**Robotic lawn mower for boundary-wire gardens**

**Who and why**
- Home owners with lawns up to 1,200 m² who want the grass kept short without their help.
- Sold online by our own brand. It travels as a parcel and is set up by the buyer alone. A mower that arrives damaged, or can't be repaired, comes back to us.

**What it must do**
- Mow on a random path inside a buried wire, and cut every spot at least every second day.
- Cut at least 190 mm wide.
- Cutting height set by hand on the mower, from 50 mm or lower to 70 mm or higher.
- Climb a 30 % slope.
- Run 2.5 h a charge on an 18 V battery, at 29 W average.
- Notice obstacles ahead, and react to touch from every side.
- Stop mowing in rain. All settings can be made on the mower.

**Limits**
- At most 620 mm long, 450 mm wide and 250 mm high.
- At most 11 kg, carried in one hand.

**Safety and environment**
- Outdoors all season: sun, wet clippings, hosing down. IP25.
- IEC 60335-2-107. Blades stand still within 2 s of lifting the mower or pressing stop.

**Must fit our dock**
- It enters nose first.
- The dock gives 21 V, 3 A through two contacts 75 mm apart, centred 94 mm above the ground, each turned 45° to the direction of travel.

**Delivery and repair**
- Leaves the factory assembled. Works after a 600 mm drop in its carton.
- The owner changes blades and battery with common hand tools.
- Returned mowers can be opened and closed again without damage.

**Volume**
- 40,000 a year.

**Design reasoning**

**What the lawn asks in numbers**

- Slope: 11 kg × 9.81 × (0.287 + 0.1 × 0.958) = 41 N, with a rolling resistance of 0.1 assumed. On two wheels of 100 mm radius that is 2.1 N·m each.
- Energy: 29 W × 2.5 h = 72.5 Wh.
- Worst jolt on an axle: all 11 kg on two wheels, times three, is 162 N a wheel.

**Getting round the lawn**

1. **Two driven wheels behind, two casters in front.** The mower must turn on the spot at the wire, which steered wheels can't do. A single middle caster loses: at the same distance ahead its roller swings back to 217 mm before the axle, where the blades reach 231 mm. Two casters at ±130 mm clear the blades by over 30 mm.

2. **Planetary gearmotors, in line across the chassis.** The motor gives 0.028 N·m × 139 × 0.7 = 2.7 N·m at the wheel, against 2.1 needed. A worm gear at about 40 % efficiency would give 1.6, too little for a long climb. Speed is 4,600 / 139 = 33 rpm, or 0.35 m/s. Each drive is 77 mm long, so two fit between the wheels with 91 mm to spare in the middle. The wheel's middle stands 44 mm outside its bearing: 162 N × 44 mm / 170 mm³ = 42 MPa in the 12 mm steel shaft.

3. **Battery upright behind the axle.** Ten 18650 cells, five in series and two in parallel, give 18 V and 72 Wh. In the nose, 380 mm further forward, a 0.6 kg pack would take about 0.9 kg off the driven wheels (0.6 × 380 / 258).

**Cutting without a heavy blade**

4. **Three small blades that swing on a disc.** A rigid steel bar 218 × 18 × 3 mm at 3,000 rpm holds 18 J. A pivoted blade of 2.6 g holds about 1 J and folds back when it hits a stone. Pivots at 82 mm radius and 26.5 mm of blade beyond them give a cut of 218 mm.

5. **The deck hangs on two parallel links 88 mm long.** A guide column 60 mm long would jam when pushed more than 60 / (2 × 0.3) = 100 mm off its axis, and the guard rail lies 134 mm out. Links don't jam, keep the deck level and work among clippings.

6. **A helical cam under the dial sets only the lowest position.** The deck rides up over a bump and falls back. Each 72° of dial gives 10 mm, from 41 to 81 mm. The helix is steep (22° or more), so it could turn back under the deck: 14 N × 19.5 mm × tan 22° = 0.11 N·m. A sprung ball holds it at rest with 11 N × 17 mm = 0.19 N·m in 45° notches. A deck that falls back at three times its weight asks 0.33 N·m, so the spring must be stiffer unless friction is shown to hold the rest.

**Keeping water out while things move**

7. **One sealed tub and lid hold the wheel motors, battery and main electronics.** The deck works in a well that is open below. Caster stems end in closed domes, and the motor housings are screwed into blind bosses, so neither stem nor screw goes through the tub's wall. What does pass the wall has its own seal: lip seals on the axles, O-rings round the gearboxes' screws, an O-ring round the bearing of the dial's shaft, grommets on the leads, a gasket at the battery hatch. A membrane vent levels the pressure. The belly plate outside is drained.

**Feeling touch and lifting**

8. **The whole shell is the bumper.** A bar at the nose would miss the sides and tail. The shell stands on four sprung rubber posts and shifts 5 mm before ribs meet the chassis. A magnet in it passes a three-axis sensor under the lid. At 0.35 m/s a 9.5 kg mower brings 0.6 J. Two ultrasonic transducers look ahead.

9. **The casters sense lifting.** Each stem drops 15 mm when the mower leaves the ground and takes a magnet away from its sensor. The stem runs 0.3 mm free in its bushes so that it falls when dirty. Lifting and the stop button both lead to the phases of all three motors being shorted.

10. **The handle belongs to the chassis.** It is part of the rear frame, so the mower's weight doesn't hang on the shell's posts.

**Making 40,000 a year**

- Chassis, deck and disc: injection-moulded PA6-GF30, for stiffness. Walls are about 3 mm with draft; side holes need slides.
- Visible upper shell, dial and wheel caps: moulded ASA, which stands sun. Skirt: PP, which takes knocks.
- Wheels: ABS, broached for the shaft's flats, with a TPE tread moulded over.
- Cam: acetal, for low friction under the deck's finger.
- Rim seal and posts: pressed silicone and EPDM.
- Forks and blades: stamped. Stems and pins: cold headed. Disc hub: turned aluminium.
- Bought: motors, cells, protection board, bearings, shaft seals, transducers, connectors, magnets and most fasteners.

**Leads**

- Every lead comes with its plugs on. Ports of 16 and 20 mm pass the plugs, then slit grommets close round the lead.
- The blade motor's lead hangs in a loop beside the links, with about 18 mm of slack estimated.
- The main board's three signal leads have 9, 8 and 7 pins, so they can't be swapped. Its three motor plugs are alike and still need keys of their own.

**Assembly**

1. Clip the cam into the tub. Raise the deck behind it, draw it forward until its finger lies on the ledge, and screw on the link bracket.
2. Fit drives, casters, belly plate and rear frame.
3. Fit boards and seal, plug in the lid and close it with 17 screws.
4. Fit dial, posts, wheels, battery, hatch, disc and blades.
5. Build the shell, plug it in and press its four ball studs into the posts.

For service the shell pulls off the posts, then the dial comes off before the lid.

**Check against the brief**

| Target | Verdict |
|---|---|
| 1,200 m², every second day | To be tested: 0.35 m/s × 0.218 m is 275 m²/h; six charges a day sweep about 4,100 m², so in two dry days a random path misses about 0.1 %, or 1 m², and twice that if turns and docking take a tenth of the mowing time; is that near enough to every spot for you? |
| Cut 190 mm wide | Met: 218 |
| Height 50 to 70 mm | Met: 41 to 81 at five settings; 41 to 71 at four once the deck stops lower, where tolerances and play may take 1 mm at most, which is to be worked out |
| 30 % slope | Torque met: 2.7 against 2.1 N·m; grip to be tested |
| 2.5 h at 29 W, 18 V | Missed by 1 %: 72 / 29 = 2.48 h with new cells; the 29 W is to be tested with the coils on that hold the wheel brakes open. Dearer 2.5 Ah cells of the same size must go in: 90 / 29 = 3.1 h |
| Obstacles, touch, rain | To be tested |
| Settings on the mower | Met by dial, four keys and display |
| 620 × 450 × 250 mm | Met: about 557 × 406 × 222 |
| 11 kg, one hand | Met: 9.5 kg, which leaves 1.5 kg for the wheel brakes; handle strength to be tested |
| IP25, IEC 60335-2-107 | To be tested |
| Outdoors all season | Not shown: the forks are only blackened and would rust, so they need zinc and paint; ageing of the rest to be tested |
| Blades still in 2 s | Estimated 1.2 s after stop or once the casters drop, to be tested; missed if only the tail is lifted, which nothing senses. The handle is there, so the tail needs a lift sensor too that stops the blades; that a lift trips it within 2 − 1.2 = 0.8 s, and that slopes and bumps don't, is to be tested |
| Dock | Met in place: contacts 75 mm apart, centred at 94 mm, turned 45°. The blocking diode's drop keeps the 21 V pack short of full, so run time is to be tested at that charge |
| 600 mm carton drop | To be tested |
| Set up by the buyer alone | It arrives assembled; laying the wire and placing the dock are to be tried with buyers |
| Blades and battery by the owner | Met: hex key; cross-head screwdriver |
| Opens without damage | Shell, lid and hatch open at screws and snaps; keypad film, light strip and battery case stay bonded; snap forces to be tested |
| 40,000 a year | Processes suit it |

**Weak spots**

- A bare drop of 200 to 400 mm may knock the deck's finger off the cam, by estimate. The carton must keep the shock below that.
- At the top of the deck's float the blades pass the motor troughs by an estimated 1.2 mm with all play taken up. A lower deck would give up the 81 mm cut. It must, as a bent blade could strike and break: dial and float have to end 10 mm lower, and 71 mm still meets the brief, by 1 mm before tolerances.
- There is no holding brake. Shorted motors slow the mower on a slope but don't lock it. It could roll into someone, so each wheel motor needs a spring-applied brake that holds on the 30 % slope; the shield has to be narrower between the motors to let the brakes in, and their room above the blades has to be worked out.

The model that follows doesn't have the changes named in this text yet. No mower may be sold without them.

design.py (build123d, millimetres) builds the pieces and their assembly, and ends with product, the parts list, where each made piece names the folder of its shop programs. Its other words: bodies: what moves as one, the first standing still; joins: how the copies of a body hold; joints: a tree, each at 0 in the pose drawn; stops: copies that meet at the end of a range; loops: pins that close a linkage; followers: pushed along until they touch; rolls: how it runs on the floor; springs: their two ends; cables: drawn only; order: each copy with the way it comes from, and how far; show: about six seconds of the product at work; along: threaded on before the wire is fixed; slings: cloth or cord fast to two bodies; yearly: how many are made in a year; spec: the ratings, loads, sizes and flows of such a product; drives: what moves each axis; tools: tool points with their payload. Part 1 of 4:

FILE: design.py
"""Boundary-wire robotic lawn mower. The nose points to -y, the mower's left side to +x; the origin is on the ground under the rear axle."""

import math
from bisect import bisect
from functools import cache
from itertools import accumulate

from build123d import *


WALL = 3.0
DRAFT = 1.0  # degrees
COVE, ROOT = WALL / 2, WALL / 4  # radius of an inside corner between two walls, and at the foot of a rib or boss
SHUT_OFF = 4  # degrees of lean where the mould's halves shut on each other
GATE_ROOM = 0.6  # clear in front of a gate, whose vestige stands 0.5 proud at most
SEAM_GAP = 0.4
CLIP_GROOVE = 0.75  # width for an E-clip DIN 6799 5
SCREW_PILOT, SCREW_CLEAR, SCREW_BOSS = 3.2, 4.3, 8.4  # thread-forming screw 3.9
SMALL_PILOT, SMALL_CLEAR, SMALL_BOSS = 2.3, 3.2, 6.4  # thread-forming screw 2.9

# ---- Shell. One row a station, from the nose round the left side to the tail:
# hem (x, y), then the points that guide the section: crease, knee, seam, shoulder, crown and the edge of the surround.
HEM_Z = 47
SHELL_ROWS = [
    ((0, -420), (0, -418, 65), (0, -412, 73), (0, -407, 122), (0, -404, 144), (0, -380, 163), (0, -337, 185)),
    ((46, -416), (46, -414, 65), (45, -408, 73), (43, -403, 122), (42, -400, 144), (40, -377, 163), (36, -334, 185)),
    ((88, -405), (87, -403, 65), (85, -397, 73), (82, -392, 123), (80, -389, 145), (73, -368, 165), (64, -327, 184)),
    ((127, -384), (126, -382, 65), (123, -377, 73), (119, -374, 126), (116, -372, 147), (104, -353, 165), (79, -316, 187)),
    ((158, -356), (156, -354, 65), (152, -350, 73), (148, -349, 129), (145, -347, 149), (129, -333, 165), (88, -301, 195)),
    ((181, -321), (179, -320, 65), (174, -318, 73), (170, -318, 131), (166, -316, 150), (147, -306, 168), (95, -279, 202)),
    ((195, -281), (193, -280, 66), (188, -279, 74), (183, -281, 128), (179, -280, 151), (157, -274, 172), (101, -252, 206)),
    ((201, -240), (199, -240, 67), (194, -240, 76), (187, -245, 120), (182, -245, 152), (159, -241, 177), (106, -223, 208)),
    ((203, -200), (200, -200, 69), (190, -203, 79), (185, -210, 118), (180, -212, 152), (155, -210, 181), (107, -195, 209)),
    ((203, -166), (198, -166, 80), (185, -173, 91), (177, -184, 125), (170, -185, 155), (147, -182, 186), (105, -170, 210)),
    ((203, -140), (193, -140, 112), (178, -151, 121), (165, -163, 143), (157, -163, 168), (136, -158, 193), (97, -147, 211)),
    ((203, -120), (188, -120, 152), (171, -133, 159), (152, -144, 166), (143, -142, 184), (123, -135, 200), (88, -127, 212)),
    ((203, -92), (184, -92, 188), (164, -104, 191), (142, -114, 188), (130, -113, 199), (110, -109, 207), (80, -103, 212)),
    ((203, -52), (181, -52, 210), (159, -61, 213), (136, -70, 205), (122, -70, 208), (103, -70, 211), (77, -70, 212)),
    ((202, -4), (180, -4, 216), (157, -10, 220), (133, -18, 212), (119, -22, 213), (100, -26, 213), (76, -30, 213)),
    ((198, 42), (177, 40, 208), (152, 32, 216), (128, 24, 212), (115, 18, 213), (97, 11, 214), (75, 4, 213)),
    ((188, 80), (170, 74, 189), (144, 63, 206), (119, 53, 209), (107, 46, 211), (90, 36, 213), (72, 26, 213)),
    ((167, 108), (156, 99, 169), (128, 85, 195), (102, 74, 206), (92, 66, 209), (78, 54, 212), (62, 41, 213)),
    ((131, 124), (126, 116, 157), (102, 98, 190), (78, 87, 206), (70, 77, 209), (58, 63, 212), (45, 48, 213)),
    ((72, 132), (72, 125, 152), (58, 104, 193), (44, 93, 207), (40, 81, 210), (33, 66, 213), (24, 51, 213)),
    ((0, 134), (0, 127, 151), (0, 106, 193), (0, 95, 207), (0, 82, 211), (0, 67, 213), (0, 52, 213)),
]
# Where the white cover meets the skirt: (station, place along the section; 0 is the crease, 4 the surround).
SEAM_LINE = [(0, 3.1), (0.75, 3.08), (1.8, 1.62), (2.4, 1.58), (5.4, 1.68), (6.4, 1.27), (7.2, 1.27), (8.6, 1.5), (17.9, 1.5), (18.55, 1.55), (19, 2.6), (20, 2.7)]
HOOD_DIP, HOOD_EDGE = 4, (2.0, 2.5)  # the hood lies sunk between two ridges
# Surround, at the same stations: brow, rim of the recess, throat (x, y).
THROAT_Z = 196
SURROUND_ROWS = [
    ((0, -325, 200), (0, -277, 206), (0, -251)), ((35, -322, 200), (24, -276, 206), (18, -251)), ((60, -315, 200), (44, -272, 206), (33, -249)),
    ((74, -306, 201), (58, -265, 206), (44, -245)), ((83, -293, 202), (67, -256, 207), (51, -239)), ((90, -275, 205), (72, -245, 208), (55, -230)),
    ((96, -251, 208), (75, -229, 209), (57, -218)), ((101, -223, 210), (76, -209, 210), (58, -203)), ((102, -195, 211), (76, -188, 211), (58, -185)),
    ((100, -171, 212), (74, -168, 212), (57, -167)), ((92, -149, 213), (71, -148, 213), (56, -148)), ((84, -129, 214), (69, -129, 214), (56, -129)),
    ((76, -104, 214), (67, -104, 214), (55, -104)), ((73, -70, 214), (66, -70, 214), (55, -70)), ((72, -30, 215), (65, -30, 215), (55, -30)),
    ((71, 4, 215), (64, 3, 215), (54, 0)), ((68, 24, 215), (62, 21, 215), (53, 15)), ((60, 38, 215), (55, 32, 215), (47, 24)),
    ((44, 44, 215), (42, 38, 215), (36, 28)), ((24, 47, 215), (23, 40, 215), (20, 29)), ((0, 48, 215), (0, 41, 215), (0, 30)),
]
STATIONS = [k / 8 for k in range(20)] + [k / 4 for k in range(10, 32)] + [k / 2 for k in range(16, 36)] + [k / 6 for k in range(108, 121)]
ARCH = [(-97, 40), (-111.5, 102), (-106, 142), (-95, 166), (-76, 187), (-52, 201), (-28, 207), (0, 208), (28, 203), (52, 194), (72, 181), (88, 167), (102, 155), (116, 147), (136, 144)]
NOSE_SLOT = [(44, 121, 9), (55, 96, 9), (50, 85, 6)]  # (x, z, radius)
SIDE_WINDOWS = [[(-177, 147, 1), (-213, 143, 1), (-210, 126, 1), (-190, 129, 14)], [(-219, 142, 1), (-245, 140, 1), (-238, 124, 1), (-216, 125, 1)], [(-251, 139, 1), (-283, 136, 1), (-268, 124, 8), (-244, 124, 1)]]
TAIL_PANEL = [(76, 108, 9), (92, 124, 2), (92, 140, 2)]
BADGE, GRAIN = [(46, -301, 1), (46, -290, 1)], [(62, -312, 14), (90, -268, 20), (96, -228, 2), (80, -226, 2), (74, -262, 22), (46, -280, 30)]
GRAIN_PITCH, GRAIN_TURN = 4, -45  # slanting ribs at twice their pitch
CAP_SEAM, NOSE_CHEEK = (18.45, 1.5), [(56.5, -391), (56.5, -415)]  # first station and place of the seam across the tail; the walls beside the nose slot
LIGHT_END, LIGHT_WIDTH = 2.1, 3.8  # last station of the light strip, and its width in plan
LIGHT_LANDS = (63, 187.9, 191)  # half length and heights of the lands that blunt the two edges of its slot
SHELL_FLOAT = 5
NOSE_BUFFERS, SIDE_BUFFER, TAIL_BUFFERS, BUFFER_Z = (16, 32), -252, (5, 15), (128, 141)  # x, y and x of the ribs that end the shell's float; their feet at nose and tail
DECK = WALL + 0.6  # depth at which the skirt runs on under the cover
COVER_SCREWS = [(62, -358), (132, -222), (112, -120), (92, 46)]
SURROUND_WALL, SURROUND_SCREWS = 2.6, [(82, -296), (101, -200), (20, 47)]
SCOOP_Z = 161
SCOOP = [(101, -370, 2), (172, -338, 2), (172, -322, 2), (143, -311, 0), (143, -294, 3), (127, -294, 3), (124.5, -310.5, 0), (119, -311, 0)]
POD_AT, POD_TURN, POD_WALL = (131, -314), -3, 2.5  # the pods are mouldings of their own
POD_ROWS = [(0, -16, -12, 10, 27, 194), (36, -19, -12, 17, 40, 197), (68, -19, -11, 14, 30, 178)]  # y, x at the foot and at the top, z of the top
POD_FOOT = [(23.4, -2, 0), (33, 36.4, 2), (14.7, 63.2, 6), (-25, 34.6, 0), (-25, -2, 0)]  # cuts a land on the edge that meets the cover, which would not fill if it ran out to nothing
SONAR_Z, SONAR_D, SLEEVE_D = 180, 12, 16
POD_SCREW, POD_SEAT, POD_LEAD = (135, -280), 186, (133, -298)
TAIL_TOP, TAIL_FOOT = 143.6, 58
TAIL_PLAN = [(0, 127), (50, 126.5), (90, 123), (120, 115), (146, 101)]
TAIL_SCREWS, TAIL_GUSSET = [(30, 111), (88, 106)], (5.6, 1.8, 40)  # each tab's two gussets: from the screw, thickness and depth
POSTS, POST_TURNS, POST_EAR = [(87, -335), (112, 82)], (-52, 58), 24
EAR_SPIGOT = (6.4, 2.5)
STUD_SEAT, BALL_Z = 156, 147
BUMP_Y, BUMP_Z, BUMP_D, BUMP_SUNK, BUMP_MAGNET = -343, 150, 14, 1, (10, 5)
LIGHT_STATIONS = (0.27, 0.85, 1.6)
LIGHT_BOARD_Z, LIGHT_SCREW = 182, (36, -311)
BOARD = 1.6

# ---- Wheels and their drives
WHEEL_R, WHEEL_W, WHEEL_X = 100, 56, 144
RIM_R, TREAD_R, BLOCK_R, LUGS, ROW_LAP = 85, 88.5, 91, 24, 0.3
CAP_R, SPOKES, RIB_TOP, FIN_ROOT = 81.5, 5, 44, 2.6
NIB_W, NIB_Z = 10, 49.8  # width of the snap nibs on the caps of wheel and dial; top of their crest on the wheel's cap
SPOKE_EDGE = [(26.5, 11, 2), (95, 0.3, 0)]  # one side of the field between two spokes
SPOKE_DIMPLE = [(61, -9.5, 1.5), (61, -17, 1.5), (34, -28, 1.5), (27, -19.5, 2), (33, -13.5, 1.5)]
SEAT_X, HUB_Z, HUB_END = 122.5, 2, 30
SHAFT_D, SHAFT_FLATS = 12, 9
GEARBOX_D, GEARBOX_L, MOTOR_D, MOTOR_L, GEARBOX_PCD = 42, 39, 36, 38, 35
TROUGH_X, TROUGH_END = (40.5, 77), 7  # where the troughs of motor and gearbox begin; the motor's has a rounded end that the raised blades pass
HOUSING_T, HOUSING_BOLTS = 4, [(25, 20), (25, -20)]
INSERT_D, INSERT_L, INSERT_BOSS, BOSS_TALL = 5, 6, 10, 5.5  # the hole that the knurl of a heat-set insert M4 melts into, and its blind boss
BEARING_SEAT, SEAL_SEAT, HOUSING_TOP = (20.98, 3), (21.9, 8.5), 17.5  # diameter and floor, for bearing 6801 and shaft seal 12 x 22 x 7
SMALL_GLAND = 0.78  # depth of the pocket for an O-ring of cord 1
GEAR_RATIO, MOTOR_RPM, MOTOR_NM, GEAR_EFFICIENCY = 139, 4600, 0.028, 0.7

# ---- Chassis
FLOOR_Z, RIM_Z = 110, 135
FLOOR_T, TUB_WALL = 4, 3.5
TUB = [(54, -360, 10), (54, -296, 8), (150, -296, 16), (150, -240, 16), (122, -207, 20), (122, 50, 10), (76, 50, 8), (76, 90, 10)]
RIM_OUT, EAR_OUT = 6.5, 8.6
LID_SCREWS = [(0, -360 - EAR_OUT)] + [(s * x, y) for x, y in [(54 + EAR_OUT, -314), (120, -296 - EAR_OUT), (150 + EAR_OUT, -266), (122 + EAR_OUT, -190), (122 + EAR_OUT, -115), (122 + EAR_OUT, -44), (122 + EAR_OUT, 39), (44, 90 + EAR_OUT)] for s in (1, -1)]
WELL_X, WELL_Y, WELL_TOP = 55, (-255, -74), 174
BAY_X, BAY_Y, BAY_Z, HATCH = 76, (26, 90), 64, (55, 33, 83)
BAY_SCREWS = [(65, 36), (65, 80)]
BELLY = [(28, -355, 2), (50, -377, 2), (57, -372, 3), (57, -351, 1), (69, -351, 3), (69, -309, 3), (99, -309, 3), (85, -288, 35), (85, -259, 35), (101, -238, 3)]
BELLY_Z, BELLY_SCREWS = 78, [(19, -311, 64), (40, -340, 72), (76, -251.5, 78)]  # x, y, and z of the mouth of the screw's well
BELLY_WINDOW, BELLY_COVER = (47, 64, -274, -257), (41, 69, -255, -242)
BELLY_DRAINS = [(0, -324), (0, -266)]
CONTACT_AT, CONTACT_Z, CONTACT_T, CONTACT_REACH = (39, -366), 104, 0.5, 9
FRAME_SCREWS = [(92, 40), (110, 40)]
LID_Z, SHOULDER_Z, STEP_Z, CONSOLE_Z = 148, 166, 180, 190
CONSOLE_X, CONSOLE_Y = 66, (-264, -46, 38)
BLADE_CORD, SIGNAL_CORD, CHARGE_WIRE, CHARGE_APART = 5, 4, 2.2, 1.5
TUB_PORT, LID_PORT, VENT_HOLE = 16, 20, 8  # the ports pass the plugs of their leads
DECK_LEAD, CHARGE_LEAD, SHELL_LEAD, VENT = (38, 146), (0, -322), (-85, -225), (84, -60)
LOOP_FALL, LOOP_RISE = 11, (41, -230, 139)  # the slack loop of the deck's lead: how far its bend at the cup runs forward and down, and where it rises to the well's grommet
SHOULDER, LEAD_HOOD, HOOD_Z = (-104, 104, -90, 46), (18, 82, -290, -230), 156  # room in the lid for the plugs and for the deck's lead
CONSOLE_NOTCH = (-8, 8, -244, -238)

# ---- Casters
CASTER, TRAIL, ROLLER_R, ROLLER_W = (130, -273), 15, 39, 50
FORK_T, FORK_X, FORK_Z = 3, 27, 88
TOWER, TOWER_D, DOME_TOP, CASTER_DROP = (95, 116), 16.4, 142, 15
TOWER_SCREWS, LIFT_MAGNET, LIFT_REACH = [(15, turn) for turn in (60, 180, 300)], (8, 14, 5), 16  # radius and angle; a ring; from the stem to its Hall sensor

# ---- Cutting deck; its pieces are drawn about the spindle, with the blades' underside at z = 0
SPINDLE_Y, CUT_HEIGHT, CUT_RANGE = -117, 71, (41, 81)
DISC_R, PIVOT_R, HUB_PCD = 90, 82, 24
BLADE_L, BLADE_W, BLADE_T, BLADE_EYE, BLADE_BEVEL = 35, 18, 0.6, 8.5, 20
GUARD = [(72, -126, 10), (134, -66, 40), (134, 134, 133)]
SHIELD_Z, CUP_Z, CUP_TOP = 19.2, 23, 82
BLADE_MOTOR_D, BLADE_MOTOR_L, BLADE_MOTOR_PCD, SPINDLE_D, SPINDLE_FLAT = 52, 52, 40, 8, 3.5
SPINDLE_END, SPINDLE_TIP, MOTOR_PILOT = 6, (6.6, 1.5), (22, 1.6)  # z of the shaft's end; diameter and length of its tip and of the motor's pilot
CAP_SCREWS = [(24.5, 24.5), (14, -31.6)]
LINK_Y, LINK_L, LINK_Z, LINK_X, LINK_T = -235, 88, (114, 138), 29.2, 4
FIN_X, FIN_T, PIN_D = 25, 3.8, 6
BRACKET_SCREW = (30, -266)
BRACKET_FOOT, BRACKET_RIB, BRACKET_TOE = (43, -290, -242.5), (2.4, 9), 7  # half width, front and back of the foot; thickness and depth of its ribs; x at which two of them meet its front
BRACKET_KEEL = 1.5  # depth of the keel that ties each fin to the foot's rim, over the belly plate's back wall

# ---- Controls
DIAL_Y, DIAL_D, DIAL_Z, DIAL_TOP, DIAL_RIBS = -177, 60, 192.5, 209, 36
DIAL_STEP, CAM_R, FINGER_R, FINGER_Z = 72, 23.5, 19.5, 80  # degrees for 10 mm of height
CAM_EASE = 0.2  # the share of the deck's forward swing by which the cam's rim draws back from the motor cup
POINTER_KEY_R, POINTER_KEY_T, POINTER_KEY_TOP = 20, 2.2, DIAL_TOP - 2.2  # the rib in the dial that sets its cap's pointer
CAM_TOWER, CAM_GROOVE = 188, (9, 1.2)  # top of the cam's bearing, and the groove for E-clip DIN 6799 9
DETENT_R, DETENT_FLOOR, NOTCH, LUG_R, LUG_HALF = 17, 177.5, 1.3, (24.2, 26.6), 12
STOP_FOOT, STOP_TOP = [(39, -37, 2), (31, 10, 5)], [(19, -36, 3.5), (25, 5, 5)]
STOP_Y, STOP_Z, STOP_TRAVEL, STOP_SEAT, STOP_TIP = -14, 222, 4, 206, 147
STOP_STEM, STOP_MAGNET = 12.2, (8, 3)
BEZEL_SCREW = (55, 27)
KEYPAD, DISPLAY, KEYS = (43, -104, -50), (33, -94, -77), [(x, -62) for x in (-30, -10, 10, 30)]
FILM_T, PANE_T, KEY_HOLE, RAIN_PINS = 0.125, 1, 16, [(48, -236), (48, -227)]

# ---- Boards and battery
MAIN_BOARD, MAIN_Z, MAIN_SCREWS = (88, -70, 24), 136, [(84, -64), (84, -28), (24, 18), (24, -64)]
FRONT_BOARD, FRONT_Z, FRONT_SCREWS = [(42, -354, 3), (42, -288, 3), (118, -288, 3), (118, -260, 3)], 129, [(100, -273), (34, -322)]
PANEL_BOARD, PANEL_Z, PANEL_SCREWS = (50, -104, -53), 178.5, [(45, -98), (45, -59)]
LIGHT_BOARD = [(30, -332.5, 60), (66, -322, 2), (62, -295, 3)]
PACK_Y, PACK_Z, CELL_PITCH, CELL_D, CELL_L, STRAP_T, STRAP_HOLE = 58, 63.2, 20, 18.4, 65, 0.2, 4
GUARD_BOARD, THIN_PAD, THICK_PAD, PACK_STOP = (31, 16, 5.6), 2, 4, 22  # half length, half width and height of the protection board
CASE, CASE_WALL, CASE_TOP = (53.2, 23.2, 13.2), 1.8, 142  # half length, half width and corner radius of the pack's case at its foot
CASE_FOOT, CASE_RIM = PACK_Z - STRAP_T - THIN_PAD - 2, PACK_Z + CELL_L + STRAP_T + THIN_PAD
# width, depth and height of the sockets: Micro-Fit 3.0 with 2 x 4, 2 x 3 and 2 x 2 pins, and JST PH with 9, 8, 7 and 2
# each signal lead has a pin count of its own, so that it fits no other's socket
CONNECTORS = {"Motor": (16.2, 9.9, 7.4), "Battery": (13.2, 9.9, 7.4), "Power": (10.2, 9.9, 7.4), "Long signal": (19.9, 7.6, 4.8), "Signal": (17.9, 7.6, 4.8), "Short signal": (15.9, 7.6, 4.8), "Twin": (5.9, 7.6, 4.8)}
SOCKETS = {  # kind, board, the middle of the mouth (x, y), the way it faces in degrees from +x, and 1 on top of the board or -1 under it
    "left wheel": ("Motor", "Main board", MAIN_BOARD[0], -6, 0, 1), "right wheel": ("Motor", "Main board", -MAIN_BOARD[0], -6, 180, 1), "blade": ("Motor", "Main board", MAIN_BOARD[0], -42, 0, 1),
    "battery": ("Battery", "Main board", 66, MAIN_BOARD[2], 90, 1), "charge": ("Power", "Main board", 68, MAIN_BOARD[1], 270, 1), "pack": ("Battery", "Protection board", GUARD_BOARD[0], PACK_Y, 0, 1),
    "shell": ("Short signal", "Main board", -MAIN_BOARD[0], -46, 180, 1), "front": ("Long signal", "Main board", -68, MAIN_BOARD[1], 270, 1), "panel": ("Signal", "Main board", -40, -58, 90, 1),
    "sensors": ("Long signal", "Front board", -68, -260, 90, 1), "keys": ("Signal", "Panel board", -27, -92, 90, -1), "lamps": ("Short signal", "Light board", 0, LIGHT_BOARD[2][1], 90, -1),
    "left sonar": ("Twin", "Light board", 50, LIGHT_BOARD[2][1], 90, -1), "right sonar": ("Twin", "Light board", -50, LIGHT_BOARD[2][1], 90, -1), "rain": ("Twin", "Panel board", 34, PANEL_BOARD[1], 270, 1),
}
BOARD_Z = {"Main board": MAIN_Z, "Front board": FRONT_Z, "Panel board": PANEL_Z, "Light board": LIGHT_BOARD_Z, "Protection board": CASE_RIM}
PLUG_IN, PLUG_OUT = 5, {"Motor": 7.7, "Battery": 7.7, "Power": 7.7, "Long signal": 3, "Signal": 3, "Short signal": 3, "Twin": 3}
LATCHED, LATCH_TOP = ("Motor", "Battery", "Power"), 10.3


# ---- Shapes that many pieces use

def both(points):
    """Points of the left side and their twins on the right."""
    return [(side * p[0], *p[1:]) for p in points for side in (1, -1)]


def whole(half):
    """An outline from its left half."""
    return [*half, *[(-p[0], *p[1:]) for p in reversed(half)]]


def oblong(x0, x1, y0, y1, radius):
    return [(x1, y0, radius), (x1, y1, radius), (x0, y1, radius), (x0, y0, radius)]


def polar(radius, angle, centre=(0, 0)):
    return centre[0] + radius * math.cos(math.radians(angle)), centre[1] + radius * math.sin(math.radians(angle))


def lean(height, draft=DRAFT):
    return abs(height) * math.tan(math.radians(draft))


def outline(corners, z=0.0, inset=0.0, least=0.3):
    """A wire at height z through corners (x, y, radius), set in by inset; no radius falls under least."""
    spots = [Vector(c[0], c[1], z) for c in corners]
    hand = math.copysign(1, sum(a.cross(b).Z for a, b in zip(spots, spots[1:] + spots[:1])))
    arcs = []
    for k, corner in enumerate(corners):
        come, go = (spots[k] - spots[k - 1]).normalized(), (spots[(k + 1) % len(spots)] - spots[k]).normalized()
        turn = math.atan2(come.cross(go).Z, come.dot(go))
        inward = Vector(-come.Y - go.Y, come.X + go.X) * (hand / (1 + come.dot(go)))
        tip = spots[k] + inward * inset
        reach = max(corner[2] - inset * hand * math.copysign(1, turn), least) * abs(math.tan(turn / 2))
        arcs.append((tip - come * reach, come, tip + go * reach) if corner[2] else (tip, None, tip))
    edges = []
    for (start, way, end), following in zip(arcs, arcs[1:] + arcs[:1]):
        edges += [Edge.make_tangent_arc(start, way, end)] if way else []
        edges.append(Edge.make_line(end, following[0]))
    return Wire(edges)


def pad(corners, z0, z1, inset=0.0, draft=DRAFT, least=0.3):
    """An outline drawn from z0 to z1, narrowing by the draft."""
    if not draft:
        return Solid.extrude(Face(outline(corners, z0, inset, least)), (0, 0, z1 - z0))
    return Solid.make_loft([outline(corners, z0, inset, least), outline(corners, z1, inset + lean(z1 - z0, draft), least)], ruled=True)


def lying(edges, *levels):
    """Those of the edges that lie level at one of these heights."""
    return [edge for edge in edges if any(all(abs((edge @ t).Z - z) < 0.01 for t in (0, 0.5, 1)) for z in levels)]


def eased(solid, z, radius):
    """A solid with its edges at height z rounded."""
    return solid.fillet(radius, lying(solid.edges(), z))


def inside_corners(shape):
    """The edges at which two faces meet in a sharp inside corner."""
    sides = {}
    for face in shape.faces():
        for edge in face.edges():
            sides.setdefault(edge, []).append(face)
    turn = lambda edge, a, b: a.normal_at(edge @ 0.5).cross(b.normal_at(edge @ 0.5)).dot(edge % 0.5)
    return [edge for edge, faces in sides.items() if len(faces) == 2 and turn(edge, *faces) < -0.1]


def boss_roots(shape, *levels):
    """The inside corners round the bosses that stand free at these heights."""
    return [edge for edge in lying(inside_corners(shape), *levels) if edge.is_closed]


def swept(corners, section, least=0.3):
    """A section (inset, z) run round an outline; flat faces close its first and last point."""
    return Solid.make_loft([outline(corners, z, inset, least) for inset, z in section], ruled=True)


def turned(profile):
    """A profile (radius, z) or (radius, z, corner radius) revolved about z."""
    return Solid.revolve(Plane.XZ * Face(outline([(*p, 0)[:3] for p in profile])), 360, Axis.Z)


def peg(x, y, z0, z1, d, draft=0.6):
    """A round of diameter d at z0 that narrows by the draft toward z1."""
    return Pos(x, y) * turned([(0, z0), (d / 2, z0), (d / 2 - lean(z1 - z0, draft), z1), (0, z1)])


def rod(x, y, z0, z1, d):
    return Solid.make_cylinder(d / 2, abs(z1 - z0), Plane((x, y, min(z0, z1))))


def block(x0, x1, y0, y1, z0, z1):
    return Solid.make_box(x1 - x0, y1 - y0, z1 - z0, Plane((x0, y0, z0)))


def rib(a, b, z0, z1, thick=2.0, draft=0.6):
    """A rib from a to b, with its root at z0."""
    across = Vector(a[1] - b[1], b[0] - a[0]).normalized() * (thick / 2)
    return pad([(p[0] + s * across.X, p[1] + s * across.Y, 0) for p, s in ((a, 1), (b, 1), (b, -1), (a, -1))], z0, z1, 0, draft)


def twins(*shapes):
    return [*shapes, *[s.mirror(Plane.YZ) for s in shapes]]


def ring_of(count, *shapes, start=0):
    return [Rot(0, 0, start + 360 * k / count) * s for k in range(count) for s in shapes]


def cut(*shapes):
    add(list(shapes), mode=Mode.SUBTRACT)


SIDEWAYS, FORWARD = Plane.YZ, Plane.XZ  # sketch planes whose normals are +x and -y


# ---- The shell's skin

def between(table, at):
    """The value at a place in a table of (place, value), eased from row to row."""
    (a, low), (b, high) = next((p, q) for p, q in zip(table, table[1:]) if at <= q[0] + 1e-9)
    share = (at - a) / (b - a)
    return low + (high - low) * share * share * (3 - 2 * share)


@cache
def guide(points):
    """A curve from the nose to the tail that crosses the middle plane squarely."""
    ends = [Vector(points[1][0], 0, 0), Vector(-points[-2][0], 0, 0)]
    return Edge.make_spline([Vector(p) for p in points], ends, parameters=list(range(len(points))), scale=False).geom_adaptor()


@cache
def guides(station):
    """Every column of the shell's and the surround's rows at a station."""
    rows = [((*a[0], HEM_Z), *a[1:], *b[:2], (*b[2], THROAT_Z)) for a, b in zip(SHELL_ROWS, SURROUND_ROWS)]
    return [Vector(guide(column).Value(station)) for column in zip(*rows)]


@cache
def surface(station, place):
    """A point of the skin: parabolas that touch the lines between the guide points."""
    points, k = guides(station)[1:7], min(int(place), 3)
    start = points[0] if k == 0 else (points[k] + points[k + 1]) / 2
    end = points[5] if k == 3 else (points[k + 1] + points[k + 2]) / 2
    t = place - k
    dip = between([(0, 1), (HOOD_EDGE[0], 1), (HOOD_EDGE[1], 0), (20, 0)], station) * between([(0, 0), (2.3, 0), (3.4, 1), (4, 0.4)], place)
    return start * (1 - t) ** 2 + points[k + 1] * (2 * t * (1 - t)) + end * t ** 2 - Vector(0, 0, HOOD_DIP * dip)


def around(point, station):
    """The direction round the shell of a point that depends on the station."""
    if station in (0, 20):
        return Vector(1 - station / 10, 0, 0)
    return (point(min(station + 0.25, 20)) - point(max(station - 0.25, 0))).normalized()


@cache
def frame(station, place):
    up = (surface(station, min(place + 0.05, 4)) - surface(station, max(place - 0.05, 0))).normalized()
    return up, around(lambda s: surface(s, place), station).cross(up).normalized()


def skin(station, place, depth=0.0, shift=0.0):
    """A point depth under the skin, and shift further toward the surround."""
    up, normal = frame(station, place)
    return surface(station, place) - normal * depth + up * shift


def seam(station):
    return between(SEAM_LINE, station)


def under(station, columns, depth):
    """The point depth under the fold that the middle of three points makes."""
    before, fold, after = columns(station)
    way = around(lambda s: columns(s)[1], station)
    normals = [way.cross(step).normalized() for step in (fold - before, after - fold) if step.length]
    return fold - (normals[0] + normals[-1]) * (depth / (1 + normals[0].dot(normals[-1])))


def line(point):
    """A wire through point(station), round the left side."""
    points = [point(s) for s in STATIONS]
    ends = [Vector((points[k].X - points[j].X) / (STATIONS[k] - STATIONS[j]), 0, 0) for j, k in ((0, 1), (-2, -1))]
    return Wire([Edge.make_spline(points, ends, parameters=STATIONS, scale=False)])


@cache
def even_places(station, start, end, count):
    """Places at even distances along a section."""
    fine = [start + (end - start) * k / 30 for k in range(31)]
    run = [0, *accumulate((surface(station, b) - surface(station, a)).length for a, b in zip(fine, fine[1:]))]
    spans = [(min(bisect(run, far := run[-1] * k / count), 30), far) for k in range(count + 1)]
    return [fine[i - 1] + (fine[i] - fine[i - 1]) * (far - run[i - 1]) / (run[i] - run[i - 1]) for i, far in spans]


def band(start, end, depth, count=12, shifts=(0, 0)):
    """Wires at one depth under the skin, from place start(station) to end(station)."""
    shift = lambda k: shifts[0] + (shifts[1] - shifts[0]) * k / count
    return [line(lambda s: skin(s, even_places(s, start(s), end(s), count)[k], depth, shift(k))) for k in range(count + 1)]


def lofted(runs):
    """The faces of a closed chain of lofts: each run of wires is one smooth face, and straight faces join the runs."""
    lofts = [run for run in runs if len(run) > 1] + [[a[-1], b[0]] for a, b in zip(runs, runs[1:] + runs[:1])]
    return [Shell.make_loft(wires, ruled=len(wires) == 2).face() for wires in lofts]


def closed(*runs):
    return Solid(Shell(twins(*lofted(runs))))


def in_middle(shape):
    return all(abs(v.X) < 1e-4 for v in shape.vertices()) and abs(shape.center().X) < 1e-4


def left_half(*runs):
    faces = lofted(runs)
    return Solid(Shell(faces + [Face(wire) for wire in Wire.combine([edge for face in faces for edge in face.edges() if in_middle(edge)])]))


def doubled(half):
    """The left half of a symmetric piece, and its mirror image."""
    return Solid(Shell(twins(*[face for face in half.faces() if not in_middle(face)])))


def level(point, z, scale=1.0):
    """The line through point(station), laid flat at z and scaled about the middle of the shell."""
    return line(lambda s: Vector(point(s).X * scale, (point(s).Y + 120) * scale - 120, z))


@cache
def beneath(depth, start=0.4):
    """The room under the skin from that depth down; bosses and panels are trimmed with it."""
    wires = band(lambda s: start, lambda s: 4, depth, 16)
    inner = lambda s: guides(s)[9] * 0.9 + Vector(0, -11, 0)
    return closed([level(lambda s: skin(s, start, depth), 50)], wires, [line(lambda s: Vector(inner(s).X, inner(s).Y, skin(s, 4, depth).Z))], [level(inner, 50)])


@cache
def skirt_room():
    """The room inside the middle of the skirt's wall and deck; its ribs are trimmed with it."""
    wall, deck = band(lambda s: 0.1, lambda s: seam(s) - 0.28, WALL / 2, 10), band(seam, lambda s: 4, DECK + WALL / 2)
    return closed([level(lambda s: skin(s, 0.1, WALL / 2), 50)], wall, deck, [level(lambda s: guides(s)[6], 50, 0.9)])


def surround_fold(station, k, depth):
    """The point at a depth under the surround's edge (0), brow (1), rim (2) or throat (3)."""
    if k == 0:
        return skin(station, 4, depth * 0.7, SEAM_GAP + depth * 0.5)
    corners = lambda s: [skin(s, 4, 0, SEAM_GAP), *guides(s)[7:]]
    return under(station, lambda s: [corners(s)[j] for j in (k - 1, k, min(k + 1, 3))], depth)


def surround_wires(depth):
    return [line(lambda s: surround_fold(s, k, depth)) for k in range(4)]


def surround_runs(top, bottom):
    """The surround's section, with a cove under its rim and one under its brow."""
    def cove(s, k, inward, outward):
        outer, fold, inner = (surround_fold(s, j, bottom) for j in (k - 1, k, k + 1))
        return fold + ((inner - fold).normalized() * inward + (outer - fold).normalized() * outward) * SURROUND_WALL / 2

    edge, *_, throat = surround_wires(bottom)
    coves = [[line(lambda s: cove(s, k, *share)) for share in ((1, 0), (0.25, 0.25), (0, 1))] for k in (2, 1)]
    return [*[[w] for w in surround_wires(top)], [throat], *coves, [edge]]


@cache
def surround_room(depth):
    wires = surround_wires(depth)[:3]
    return closed([level(lambda s: guides(s)[6], 150, 0.99)], *[[w] for w in wires], [level(lambda s: guides(s)[9], 150)])


def height(room, x, y):
    return max(point.Z for point, _ in room.find_intersection_points(Axis((x, y, 0), (0, 0, 1))))


def trimmed(room, shapes):
    return [solid for shape in shapes for solid in (shape & room).solids()]


def scoop(grow=0.0):
    """The notch in front of a pod, which runs on under it."""
    return pad(SCOOP, SCOOP_Z - grow, 200, -grow, -6)


# ---- Shell

@cache
def cover_seats():
    return [(x, y, round(height(beneath(WALL / 2), x, y)) - 13) for x, y in COVER_SCREWS]


@cache
def surround_seats():
    return [(x, y, round(height(beneath(DECK + WALL / 2), x, y)) - 7) for x, y in SURROUND_SCREWS]


def wheel_arches():
    with BuildPart() as arch:
        with BuildSketch(SIDEWAYS.offset(-5)):
            with BuildLine():
                TangentArc(ARCH[1], ARCH[0], tangent=(0, -1))
                Spline(*ARCH[1:], tangents=[(0, 1), (1, 0)])
                Polyline(ARCH[-1], (ARCH[-1][0] + 20, ARCH[-1][1]), (ARCH[-1][0] + 20, ARCH[0][1]), ARCH[0])
            make_face()
        extrude(amount=265)
    return arch.part


def tail_panel():
    """The shallow field in the sloping tail."""
    wires = [line(lambda s: w(s) - Vector(0, 0, 1)) for w in (lambda s, k=k: surface(s, k / 5) for k in range(6))]
    return pad(whole(TAIL_PANEL), 150, 215, 0, -3) - closed([level(lambda s: guides(s)[1], 40, 1.1)], wires, [level(lambda s: guides(s)[3], 40)])


def nose_core():
    return FORWARD * pad(whole(NOSE_SLOT), 390, 415, 1.5, -5).fuse(pad(oblong(-58, 58, 81, 125, 0), 415, 480, 0, -1))


def buffers():
    """Ribs that stand edge on to the chassis: a collision ends on its rim, and goes straight into the bumper's wall."""
    low, high = BUFFER_Z
    nose, side, tail = TUB[0][1] - RIM_OUT - SHELL_FLOAT, TUB[2][0] + RIM_OUT + SHELL_FLOAT, TUB[-1][1] + 0.3 - lean(high - RIM_Z - 1, 2) + SHELL_FLOAT
    return [*[rib((x, nose), (x, -420), low, 180, 2, -0.5) for x in NOSE_BUFFERS], rib((side, SIDE_BUFFER), (200, SIDE_BUFFER), low, 190, 2, -0.5), *[rib((x, tail), (x, 117), high, 215, 1.5, -0.5) for x in TAIL_BUFFERS]]


def cap_seam():
    """A fine groove that carries the cover's edge on across its notch at the tail."""
    first, place = CAP_SEAM
    plan = [surface(first + (20 - first) * k / 6, place) for k in range(7)]
    return pad([(p.X, p.Y + 0.5, 0) for p in plan[:-1]] + [(-1, plan[-1].Y + y, 0) for y in (0.5, -0.5)] + [(p.X, p.Y - 0.5, 0) for p in plan[-2::-1]], 200, 215, 0, -0.6) - beneath(0.5)


@cache
def skirt_blank():
    """The dark body: hem, bumper, wheel arches, and the deck that runs on under the white cover."""
    top, fold = lambda s: 4, lambda s: [guides(s)[0], guides(s)[1], surface(s, 0.25)]
    hem = lambda depth: line(lambda s: guides(s)[0] - around(lambda t: guides(t)[0], s).cross(Vector(0, 0, 1)) * depth)
    inside = band(lambda s: 0.35, lambda s: seam(s) - 0.28, WALL, 10)
    deck_top, deck_bottom = band(seam, top, DECK, 12, (1.2, 2.5)), band(seam, top, DECK + WALL, 12, (0, 3.2))
    cups = [(*seat, SCREW_BOSS + 2, SCREW_CLEAR) for seat in cover_seats()] + [(*seat, SMALL_BOSS + 1.4, SMALL_CLEAR) for seat in surround_seats()]
    (front, rear), deck_room, skin_room = POSTS, beneath(DECK + WALL / 2), beneath(WALL / 2)
    with BuildPart() as half:
        add(left_half([hem(0)], band(lambda s: 0, seam, 0), deck_top, deck_bottom[::-1], inside[::-1], [line(lambda s: under(s, fold, WALL))], [hem(WALL)]))
        cut(wheel_arches(), scoop(WALL + 1), peg(*POD_SCREW, 160, 200, 14, -2))
        # cups for the bosses of cover and surround; bosses for the ball studs, the tail plate and the bump magnet
        add(trimmed(deck_room, [peg(x, y, z - WALL, 225, d + 4.4, -1) for x, y, z, d, _ in cups] + [peg(*front, STUD_SEAT, 225, 10, -0.6), peg(0, BUMP_Y, BUMP_Z, 200, BUMP_D, -0.6) & block(0, 20, -400, 0, 0, 250)])
            + trimmed(skin_room, [peg(*rear, STUD_SEAT, 225, 9.4, -0.6)]) + trimmed(beneath(WALL / 2, 0.1), [peg(*at, TAIL_TOP, 225, SCREW_BOSS - 0.4, -0.6) for at in TAIL_SCREWS]))
        add(trimmed(skirt_room(), [*buffers(), rib(*NOSE_CHEEK, NOSE_SLOT[2][1], 180, 1.5, -0.5)]))
        cut(cap_seam())
        cut(*[peg(x, y, z, 230, d, -1).fuse(rod(x, y, z - 4, z + 1, hole)) for x, y, z, d, hole in cups], peg(*front, STUD_SEAT - 1, 200, 4.3),
            *trimmed(beneath(WALL - 0.5, 0.1), [peg(*rear, STUD_SEAT - 1, 225, 4.3)] + [peg(*at, TAIL_TOP - 1, 225, SCREW_PILOT + 0.1) for at in TAIL_SCREWS]),
            peg(0, BUMP_Y, BUMP_Z - 1, BUMP_Z + BUMP_SUNK + BUMP_MAGNET[1], BUMP_MAGNET[0] + 0.2).fuse(peg(0, BUMP_Y, BUMP_Z, 200, 8.6)), tail_panel())
    return doubled(half.part)


def make_skirt():
    with BuildPart() as skirt:
        add(skirt_blank())
        cut(nose_core())
    return skirt.part


def widest(point):
    return max((point(6 + k / 20) for k in range(60)), key=lambda p: p.X)


def surround_gate(z0, z1, out, half):
    """A block at the surround's widest point: the land for its gate, and the room for that in the cover."""
    tip = widest(lambda s: skin(s, 4, 0, SEAM_GAP))
    return pad(oblong(tip.X - 3, tip.X + out, tip.Y - half, tip.Y + half, 0), tip.Z + z0, tip.Z + z1)


def window_cores(side):
    cores = [SIDEWAYS * pad(window, 160, 260, 0.5, -1.5) for window in SIDE_WINDOWS]
    return cores if side > 0 else [core.mirror(Plane.YZ) for core in cores]


@cache
def cover_blank():
    top, room = lambda s: 4, beneath(WALL / 2)
    outside, inside = band(seam, top, 0, 12, (SEAM_GAP, 0)), band(seam, top, WALL, 12, (SEAM_GAP + 1.1, 0.8))
    with BuildPart() as half:
        add(left_half(outside, inside[::-1]))
        add([*trimmed(room, [scoop(WALL)] + [peg(x, y, z, 225, SCREW_BOSS, -0.6) for x, y, z in cover_seats()]), peg(*POD_SCREW, POD_SEAT, 165, 11.6, -2) - room])
        cut(scoop().fuse(rod(*POD_LEAD, 150, SCOOP_Z + 1, 6)), peg(*POD_SCREW, POD_SEAT - WALL, 160, 7, -2).fuse(rod(*POD_SCREW, 180, 200, SMALL_CLEAR)),
            *[peg(x, y, z - 1, z + 11.2, SCREW_PILOT + 0.05) for x, y, z in cover_seats()])
        cut(surround_gate(2, -5, 0.2 + GATE_ROOM, 4.5), block(widest(lambda s: skin(s, seam(s), 0, SEAM_GAP)).X - 0.4, 200, -300, -200, 90, 130))  # a flat for the gate
    return doubled(half.part)


def make_cover():
    with BuildPart() as cover:
        add(cover_blank())
        cut(*window_cores(1), *window_cores(-1))
    return cover.part


def light_line(station):
    point = (skin(abs(station), 4) + guides(abs(station))[7]) / 2
    return Vector(math.copysign(point.X, station), point.Y, point.Z)


def light_slot(inset):
    def section(z, half):
        rows = [[Vector(p.X, p.Y + shift, z) for p in (light_line(LIGHT_END * k / 4) for k in range(-4, 5))] for shift in (-half, half)]
        front, back = (Edge.make_spline(row) for row in rows)
        tips = [Edge.make_three_point_arc(front @ k, (front @ k + back @ k) / 2 + Vector((2 * k - 1) * half * 0.6, 0, 0), back @ k) for k in (0, 1)]
        return Wire([front, tips[1], back, tips[0]])
    return Solid.make_loft([section(178, LIGHT_WIDTH / 2 + 0.4 - inset), section(205, LIGHT_WIDTH / 2 - 0.4 - inset)], ruled=True)


def grain():
    """The grooves between the slanting ribs round the badge."""
    field = Face(outline(whole(GRAIN)), [outline(whole(BADGE), 0, -2.5)])
    lines = [Pos(0, BADGE[0][1]) * Rot(0, 0, GRAIN_TURN) * Edge.make_line((-140, GRAIN_PITCH * k), (140, GRAIN_PITCH * k)) for k in range(-20, 32)]
    return Compound([rib(tuple(run @ 0), tuple(run @ 1), 196, 214, GRAIN_PITCH / 2 - 0.3, -1) for run in (field & Compound(lines)).edges() if run.length > GRAIN_PITCH])


def make_surround():
    bosses = surround_seats() + [(*LIGHT_SCREW, LIGHT_BOARD_Z + BOARD)]
    with BuildPart() as half:
        add(left_half(*surround_runs(0, SURROUND_WALL)))
        add(trimmed(surround_room(1.3), [peg(x, y, z, 225, SMALL_BOSS - 0.4, -0.6) for x, y, z in bosses]))
        add(surround_gate(-0.06, -1.5, 0.1, 3))
        cut(light_slot(0), *trimmed(surround_room(2.1), [peg(x, y, z - 1, 225, SMALL_PILOT + 0.05) for x, y, z in bosses]))
        cut(*trimmed(surround_room(1.2), [peg(*tuple(light_line(LIGHT_END))[:2], 175, 205, 5.4, 0.6)]))  # room for the lens's gate
        reach, front, rear = LIGHT_LANDS
        lands = oblong(-reach, reach, -350, -300, 0)
        cut((Pos(0, -1.2) * light_slot(0)) & pad(lands, front, 200, 0, -2), (Pos(0, 1.6) * light_slot(0)) & pad(lands, rear, 180, 0, -2))
    with BuildPart() as surround:
        add(doubled(half.part))
        cut(grain() - surround_room(0.35))
        cut(pad(whole(BADGE), 190, 220, 0, -3) - surround_room(0.8))
    return surround.part


def make_light_lens():
    beads = [Pos(light_line(s) + Vector(0, 3.2, -2.9)) * Rot(0, 90, 0) * Solid.make_sphere(5) for s in LIGHT_STATIONS]
    with BuildPart() as lens:
        add(closed(*surround_runs(-0.2, 2.9)))
        add(light_slot(0.06), mode=Mode.INTERSECT)
        add(twins(*trimmed(light_slot(0.3), [bead - surround_room(1.3) for bead in beads])))
    return lens.part


PODS = [Pos(side * POD_AT[0], POD_AT[1]) * Rot(0, 0, side * POD_TURN) for side in (1, -1)]
SONAR = Pos(0, 0.4, SONAR_Z) * Rot(90, 0, 0)


def pod_body(inset):
    section = lambda y, a, b, c, d, top: FORWARD * outline([(a, 150 - inset, 0), (d, 150 - inset, 0), (c, top, 13), (b, top, 10)], -y, inset)
    rows = [(POD_ROWS[0][0] - 3, *POD_ROWS[0][1:]), POD_ROWS[1], (POD_ROWS[2][0] - inset, *POD_ROWS[2][1:5], POD_ROWS[2][5] + inset * 0.5)]
    return Solid.make_loft([section(*row) for row in rows], ruled=True) & pad(oblong(-60, 60, 0, 90, 0), 140, 210, inset - 0.8, 1.5)

def sonar_core():
    return SONAR * rod(0, 0, -5, 2, SLEEVE_D - 0.3).fuse(pad(oblong(-9, 9, -9, 9, 0), 2, 70, 0, -1))


@cache
def pod_blank(side):
    """The origin lies under the middle of the pod's face."""
    local = PODS[0].inverse()
    with BuildPart() as pod:
        add(pod_body(0))
        cut(pod_body(POD_WALL) - local * peg(*POD_SCREW, POD_SEAT, 210, SMALL_BOSS, -0.6), local * peg(*POD_SCREW, POD_SEAT - 1, POD_SEAT + 7.5, SMALL_PILOT + 0.05))
        cut(local * (beneath(-0.5) - scoop(-0.4)))
        add(pad(POD_FOOT, SCOOP_Z - 4, 200), mode=Mode.INTERSECT)
        if side < 0:
            mirror(about=Plane.YZ, mode=Mode.REPLACE)
    return pod.part


def make_pod(side):
    with BuildPart() as pod:
        add(pod_blank(side))
        cut(sonar_core())
    return pod.part


def make_left_pod():
    return make_pod(1)


def make_right_pod():
    return make_pod(-1)


def tail_curve(z, out):
    plan = [(-x, y) for x, y in TAIL_PLAN[:0:-1]] + TAIL_PLAN
    return Edge.make_spline([Vector(x, y + out, z) for x, y in plan], parameters=[x for x, _ in plan])


def tail_layer(rows, thick):
    """A slightly crowned wall that follows the tail's plan between two rows (z, how far it stands out)."""
    def section(z, out):
        back, front = tail_curve(z, out), tail_curve(z, out - thick)
        return Wire([back, Edge.make_line(back @ 1, front @ 1), front, Edge.make_line(front @ 0, back @ 0)])
    (top, near), (foot, far) = rows
    return Solid.make_loft([section(top + (foot - top) * k / 6, near + (far - near) * k / 6 + 0.04 * k * (6 - k)) for k in range(7)])


def label_core():
    return FORWARD * pad(oblong(-84, 84, 109, 129, 2), -120, -190, 0.5, -2) - tail_layer([(TAIL_TOP + 5, -0.7), (100, 3.4)], 30)


@cache
def tail_blank():
    slope = lambda z: (TAIL_TOP - z) * 0.083
    face = lambda out, thick: tail_layer([(z, slope(z) + out) for z in (TAIL_TOP, TAIL_FOOT - 4)], thick)
    bumper = lambda down: FORWARD * pad(whole([(84, 99, 6), (96, 86, 7), (109, 86, 7), (127, 150, 0), (160, 150, 0), (160, 40, 0)]), -90, -160, down, 0)  # the raised foot and flanks
    with BuildPart() as plate:
        add(face(0, WALL))
        add(face(3, 4) & bumper(0))
        cut(face(0.2, 9) & bumper(WALL))
        add(FORWARD * pad(whole([(141, 150, 0), (111, TAIL_FOOT, 20)]), -90, -137, 0, 0), mode=Mode.INTERSECT)
        add([tab for tab in twins(*[pad(oblong(x - 8, x + 8, y - 7, y + 30, 6), TAIL_TOP, TAIL_TOP - WALL) - tail_layer([(150, 38), (130, 39)], 40) for x, y in TAIL_SCREWS])])
        aside, thick, deep = TAIL_GUSSET
        wedge = lambda y: SIDEWAYS * pad([(y - 5, TAIL_TOP, 0), (y - 5, TAIL_TOP - WALL - 3, 0), (y + 20, TAIL_TOP - deep, 0), (y + 30, TAIL_TOP - deep, 0), (y + 30, TAIL_TOP, 0)], 0, 120, 0, 0)
        add(twins(*[(rib((x + off, y - 6), (x + off, y + 26), TAIL_TOP - 1, TAIL_TOP - deep, thick) & wedge(y)) - face(38.5, 40) for x, y in TAIL_SCREWS for off in (aside, -aside)]))
        cut(*twins(*[rod(x, y, TAIL_TOP - 4, TAIL_TOP + 1, SCREW_CLEAR) for x, y in TAIL_SCREWS]))
    return plate.part


def make_tail_plate():
    with BuildPart() as plate:
        add(tail_blank())
        cut(label_core())
    return plate.part


def make_sonar_sleeve():
    """Its lip and barb hold it in the pod's face."""
    with BuildPart() as sleeve:
        add(turned([(SONAR_D / 2 - 0.15, 0.6), (SLEEVE_D / 2, 1), (SLEEVE_D / 2 + 0.6, 0.8), (SLEEVE_D / 2 + 0.6, 0.2), (SLEEVE_D / 2, 0.2), (SLEEVE_D / 2, -2.6), (SLEEVE_D / 2 + 0.45, -2.6),
                    (SLEEVE_D / 2 - 0.2, -6), (SLEEVE_D / 2 - 0.4, -10.5), (2, -10.5), (2, -8.4), (SONAR_D / 2 - 0.15, -8.4)]))
    return sleeve.part


BOOT_TOP, BOOT_FOLDS = BALL_Z - FLOOR_Z + 4.5, 6


def boot_wall(inset):
    folds = [((19 if k % 2 else 15) - inset, 5.5 + (BOOT_TOP - 10) * k / (2 * BOOT_FOLDS), 0.9 if (k % 2) == bool(inset) else 1.3) for k in range(1, 2 * BOOT_FOLDS)]
    return [(15 - inset, 5.5), *folds, (15 - inset, BOOT_TOP - 4.5)]


def boot_cores():
    """The room inside a shell post with its screw holes, and the socket for the ball stud."""
    centre = BALL_Z - FLOOR_Z
    room = turned([(0, -40), (13.2, -40), (13.2, 0), *boot_wall(2.4), (12.4, BOOT_TOP - 3), (8, BOOT_TOP - 3), (7.6, centre - 7.5, 2), (0, centre - 7.5)])
    socket = turned([(0, centre - 5), (2, centre - 5), (5, centre - 2), (5, centre + 2), (3.9, centre + 3.2), (3.9, BOOT_TOP - 0.6), (4.6, BOOT_TOP), (5.2, BOOT_TOP + 40), (0, BOOT_TOP + 40)])
    return [room, *[rod(x, 0, -40, 3.5, EAR_SPIGOT[0] + 0.1) for x in (POST_EAR, -POST_EAR)]], [socket]


def boot_blank():
    with BuildPart() as boot:
        with BuildSketch():
            Circle(17)
            SlotCenterToCenter(2 * POST_EAR, 11)
        extrude(amount=3)
        add(turned([(0, 1), (15, 1), *boot_wall(0), (15, BOOT_TOP, 2), (0, BOOT_TOP)]))
    return boot.part


def make_shell_post():
    """A ribbed rubber boot over a coil spring; its top snaps on the shell's ball stud."""
    below, above = boot_cores()
    with BuildPart() as boot:
        add(boot_blank())
        cut(*below, *above)
    return boot.part


def post_ears(k):
    return [polar(POST_EAR, POST_TURNS[k] + turn, POSTS[k]) for turn in (0, 180)]


def post_seat(k):
    """The spigot for a post's spring, the bosses for its screws and the ribs between them, and what is cored out of them. The bosses pass through the rubber ears, so that the screws seat on plastic."""
    solid = [peg(*POSTS[k], FLOOR_Z - 1, z, 16, 2) for z in (FLOOR_Z + 8, FLOOR_Z - 9)] + [peg(*at, FLOOR_Z - 1, z, d) for at in post_ears(k) for z, d in ((FLOOR_Z - 12, SCREW_BOSS), (FLOOR_Z + EAR_SPIGOT[1], EAR_SPIGOT[0]))]
    solid += [rib(*post_ears(k), FLOOR_Z - 1, FLOOR_Z - 8, 1.8), rib(*[polar(15, POST_TURNS[k] + turn, POSTS[k]) for turn in (90, 270)], FLOOR_Z - 1, FLOOR_Z - 7, 1.8)]
    return solid, [peg(*POSTS[k], FLOOR_Z - 10, FLOOR_Z + 5.5, 11.4, 2)] + [peg(*at, FLOOR_Z + 3, FLOOR_Z - 13, SCREW_PILOT + 0.15) for at in post_ears(k)]


# ---- Chassis

def bush_seats(z0, z1):
    """The bore for a flanged bush 8 x 10 x 10 at each end."""
    half = [(5.5, -1), (4.97, 0.6), (4.97, 8.4), (4.5, 9.4)]
    return turned([(0, z0 - 1), *[(r, z0 + deep) for r, deep in half], (4.5 - lean(z1 - z0 - 18, 1), (z0 + z1) / 2), *[(r, z1 - deep) for r, deep in half[::-1]], (0, z1 + 1)])


AXLE = Plane((0, 0, WHEEL_R), x_dir=(0, 1, 0), z_dir=(1, 0, 0))


def motor_humps(inset):
    """The half-round troughs under a wheel's motor and gearbox."""
    top = FLOOR_Z + (FLOOR_T + 1 if inset else 1) - WHEEL_R
    trough = lambda r, flat: AXLE * pad([(r + 0.5, top, 0), (-r - 0.5, top, 0), (-r, -r, r - flat), (r, -r, r - flat)], 0, 112, 0, 0)
    motor, gearbox = [trough(d / 2 + 4 - inset, flat) & pad(oblong(start + inset, 130, -40, 40, 0), FLOOR_Z + 6, 60, 0, 1.5) for d, flat, start in zip((MOTOR_D, GEARBOX_D), (0.1, 1), TROUGH_X)]
    end = motor.faces().sort_by(Axis.X)[0]
    return [motor.solid().fillet(TROUGH_END - inset, end.edges().sort_by()[:-1]), gearbox]


def trough_room():
    """The room for a gearmotor, and the pocket behind its seat."""
    top = FLOOR_Z + FLOOR_T + 1
    stock = block(30, 130, -40, 40, 60, top)
    walls = stock.cut(*motor_humps(WALL), pad(oblong(108.7, SEAT_X - 4.1, -30.8, 30.8, 2), top, 75, 0, 0.6)).solid()
    return stock - walls.fillet(COVE, inside_corners(walls))


def insert_bosses(side):
    """Blind bosses on the seat of a motor housing; they pilot it, and no hole passes the sealed wall."""
    bosses = [AXLE * peg(x, y, SEAT_X, SEAT_X + BOSS_TALL, INSERT_BOSS, 1) for x, y in both(HOUSING_BOLTS)]
    return bosses if side > 0 else [boss.mirror(Plane.YZ) for boss in bosses]


def motor_cores(side):
    """The flat seat of a motor housing, with the opening and the holes for the inserts."""
    top = SEAT_X + BOSS_TALL
    seat = AXLE * pad(oblong(-33, 33, -29, 29.2, 2), SEAT_X, 220, 0, -0.6).fuse(peg(0, 0, SEAT_X + 1, 113, GEARBOX_D + 1))
    seat = seat.cut(*insert_bosses(1)).fuse(*[AXLE * rod(x, y, top + 1, top - INSERT_L - 1, INSERT_D) for x, y in both(HOUSING_BOLTS)])
    return [seat if side > 0 else seat.mirror(Plane.YZ)]


def lead_core():
    return [FORWARD * rod(*DECK_LEAD, -WELL_Y[0] - 8, -WELL_Y[0] + 2, TUB_PORT).fuse(peg(*DECK_LEAD, -WELL_Y[0] + 2, 420, TUB_PORT, -0.6))]


def tower_screws(centre=(0, 0)):
    return [polar(radius, turn, centre) for radius, turn in TOWER_SCREWS]


@cache
def tub_blank():
    plan, well, bay = whole(TUB), oblong(-WELL_X, WELL_X, *WELL_Y, 8), oblong(-BAY_X + 0.5, BAY_X - 0.5, BAY_Y[0], BAY_Y[1] - 0.5, 9)
    inside, groove = FLOOR_Z + FLOOR_T, RIM_Z - 3
    seats = twins(pad(oblong(105.5, SEAT_X + 0.8, -34, 34, 3), RIM_Z - 5, 72, 0, 0.6))
    from_below = [(x, y, FLOOR_Z) for x, y, *_ in both([*BELLY_SCREWS, *FRAME_SCREWS, BRACKET_SCREW, *tower_screws(CASTER)])] + [(*at, BAY_Z) for at in both(BAY_SCREWS)]
    board_posts = [(*at, MAIN_Z) for at in both(MAIN_SCREWS)] + [(*at, FRONT_Z) for at in both(FRONT_SCREWS)]
    with BuildPart() as tub:
        # floor and wall, with the battery's bay and the motors' troughs and seats under them, and the rim with the seal's groove
        add([block(-200, 200, -400, 200, FLOOR_Z, RIM_Z - 1), pad(bay, FLOOR_Z + 1, BAY_Z), *twins(*motor_humps(0)), *seats])
        fillet(inside_corners(tub.part), COVE)
        add(pad(plan, BAY_Z - 1, RIM_Z, lean(FLOOR_Z - BAY_Z + 1), -DRAFT), mode=Mode.INTERSECT)
        add(pad(plan, RIM_Z, RIM_Z - 6, -RIM_OUT))
        fillet(lying(inside_corners(tub.part), RIM_Z - 6), COVE)
        add([*seats, *[peg(*at, RIM_Z, RIM_Z - 13, SCREW_BOSS) for at in LID_SCREWS]])
        cut(eased(pad(plan, inside, RIM_Z + 1, TUB_WALL, -DRAFT), inside, COVE), eased(pad(bay, inside + 3, BAY_Z + WALL, TUB_WALL + 0.1), BAY_Z + WALL, COVE),
            eased(pad(plan, groove, RIM_Z + 1, -3.6, -2) - pad(plan, groove - 1, RIM_Z + 2, 0.7, 2), groove, ROOT))
        cut(*twins(trough_room()))
        # the well for the deck, open below, with the bearing of the height cam on its roof; a closed dome over each caster's stem
        add([eased(pad(well, inside - 1, WELL_TOP), WELL_TOP, COVE + WALL), peg(0, DIAL_Y, WELL_TOP - 1, CAM_TOWER, 19.2), *twins(peg(*CASTER, inside - 1, DOME_TOP, TOWER_D + 6.2))])
        fillet(lying(inside_corners(tub.part), inside), COVE)
        # floor ribs beside the well and across the casters' lobes
        add(twins(*[rib((WELL_X - 1.5, y), (x, y), inside - 1, inside + 7) for x, y in ((148.5, CASTER[1]), (148.5, -244), (120.5, -190), (120.5, -150), (120.5, -110))]))
        fillet([edge for edge in inside_corners(tub.part) if inside - 0.1 < edge.center().Z < inside + 6 and edge.center().Y < -100], ROOT)
        add([peg(x, y, z + 2, z + 14, SCREW_BOSS) for x, y, z in from_below] + [peg(x, y, inside - 1, z, SMALL_BOSS + 0.4) for x, y, z in board_posts])
        fillet(boss_roots(tub.part, inside, WELL_TOP), ROOT)
        bearing = peg(0, DIAL_Y, WELL_TOP - 4, DIAL_Z, 14.45, 0.6).fuse(peg(0, DIAL_Y, WELL_TOP - 4, WELL_TOP - 1.5, 17, 30))
        cut(eased(pad(well, FLOOR_Z - 1, WELL_TOP - WALL, WALL - 0.05), WELL_TOP - WALL, COVE), bearing, *twins(peg(*CASTER, FLOOR_Z - 1, DOME_TOP - 2.5, TOWER_D + 0.3)),
            pad(oblong(-HATCH[0], HATCH[0], *HATCH[1:], 6), BAY_Z - 1, BAY_Z + 4), rod(*CHARGE_LEAD, FLOOR_Z - 1, inside + 1, TUB_PORT))
        cut(*[peg(x, y, z - 1, z + 11.5, SCREW_PILOT + 0.05) for x, y, z in from_below], *[peg(x, y, z + 1, inside, SMALL_PILOT + 0.1) for x, y, z in board_posts],
            *[peg(*at, RIM_Z + 1, RIM_Z - 14, SCREW_PILOT + 0.1) for at in LID_SCREWS])
        cut(Pos(*SOCKETS["keys"][2:4]) * pad(oblong(-11, 11, -10, 22, 2), WELL_TOP - 0.8, WELL_TOP + 1, 0, -3))  # room for the socket and lead under the panel board
        tip = max(x for x, _ in LID_SCREWS) + SCREW_BOSS / 2
        cut(*twins(pad(oblong(tip - 0.45, tip + 5, -280, -250, 0), RIM_Z + 1, RIM_Z - 14, 0, -0.6)))  # a flat for each gate
    return tub.part


def make_tub():
    with BuildPart() as tub:
        add([tub_blank(), *insert_bosses(1), *insert_bosses(-1)])
        cut(*motor_cores(1), *motor_cores(-1), *lead_core())
    return tub.part


def make_rim_seal():
    """Drawn at its free height; the lid squeezes it by 0.8 mm."""
    with BuildPart() as seal:
        add(swept(whole(TUB), [(-2.4, RIM_Z - 3), (-3, RIM_Z - 1.1), (-2, RIM_Z + 0.8)]))
        cut(swept(whole(TUB), [(-0.8, RIM_Z - 4), (0.2, RIM_Z - 1.1), (-1.3, RIM_Z + 1.8)]))
    return seal.part


DETENT_AT = polar(DETENT_R, 270, (0, DIAL_Y))
LUG_ANGLE = 90
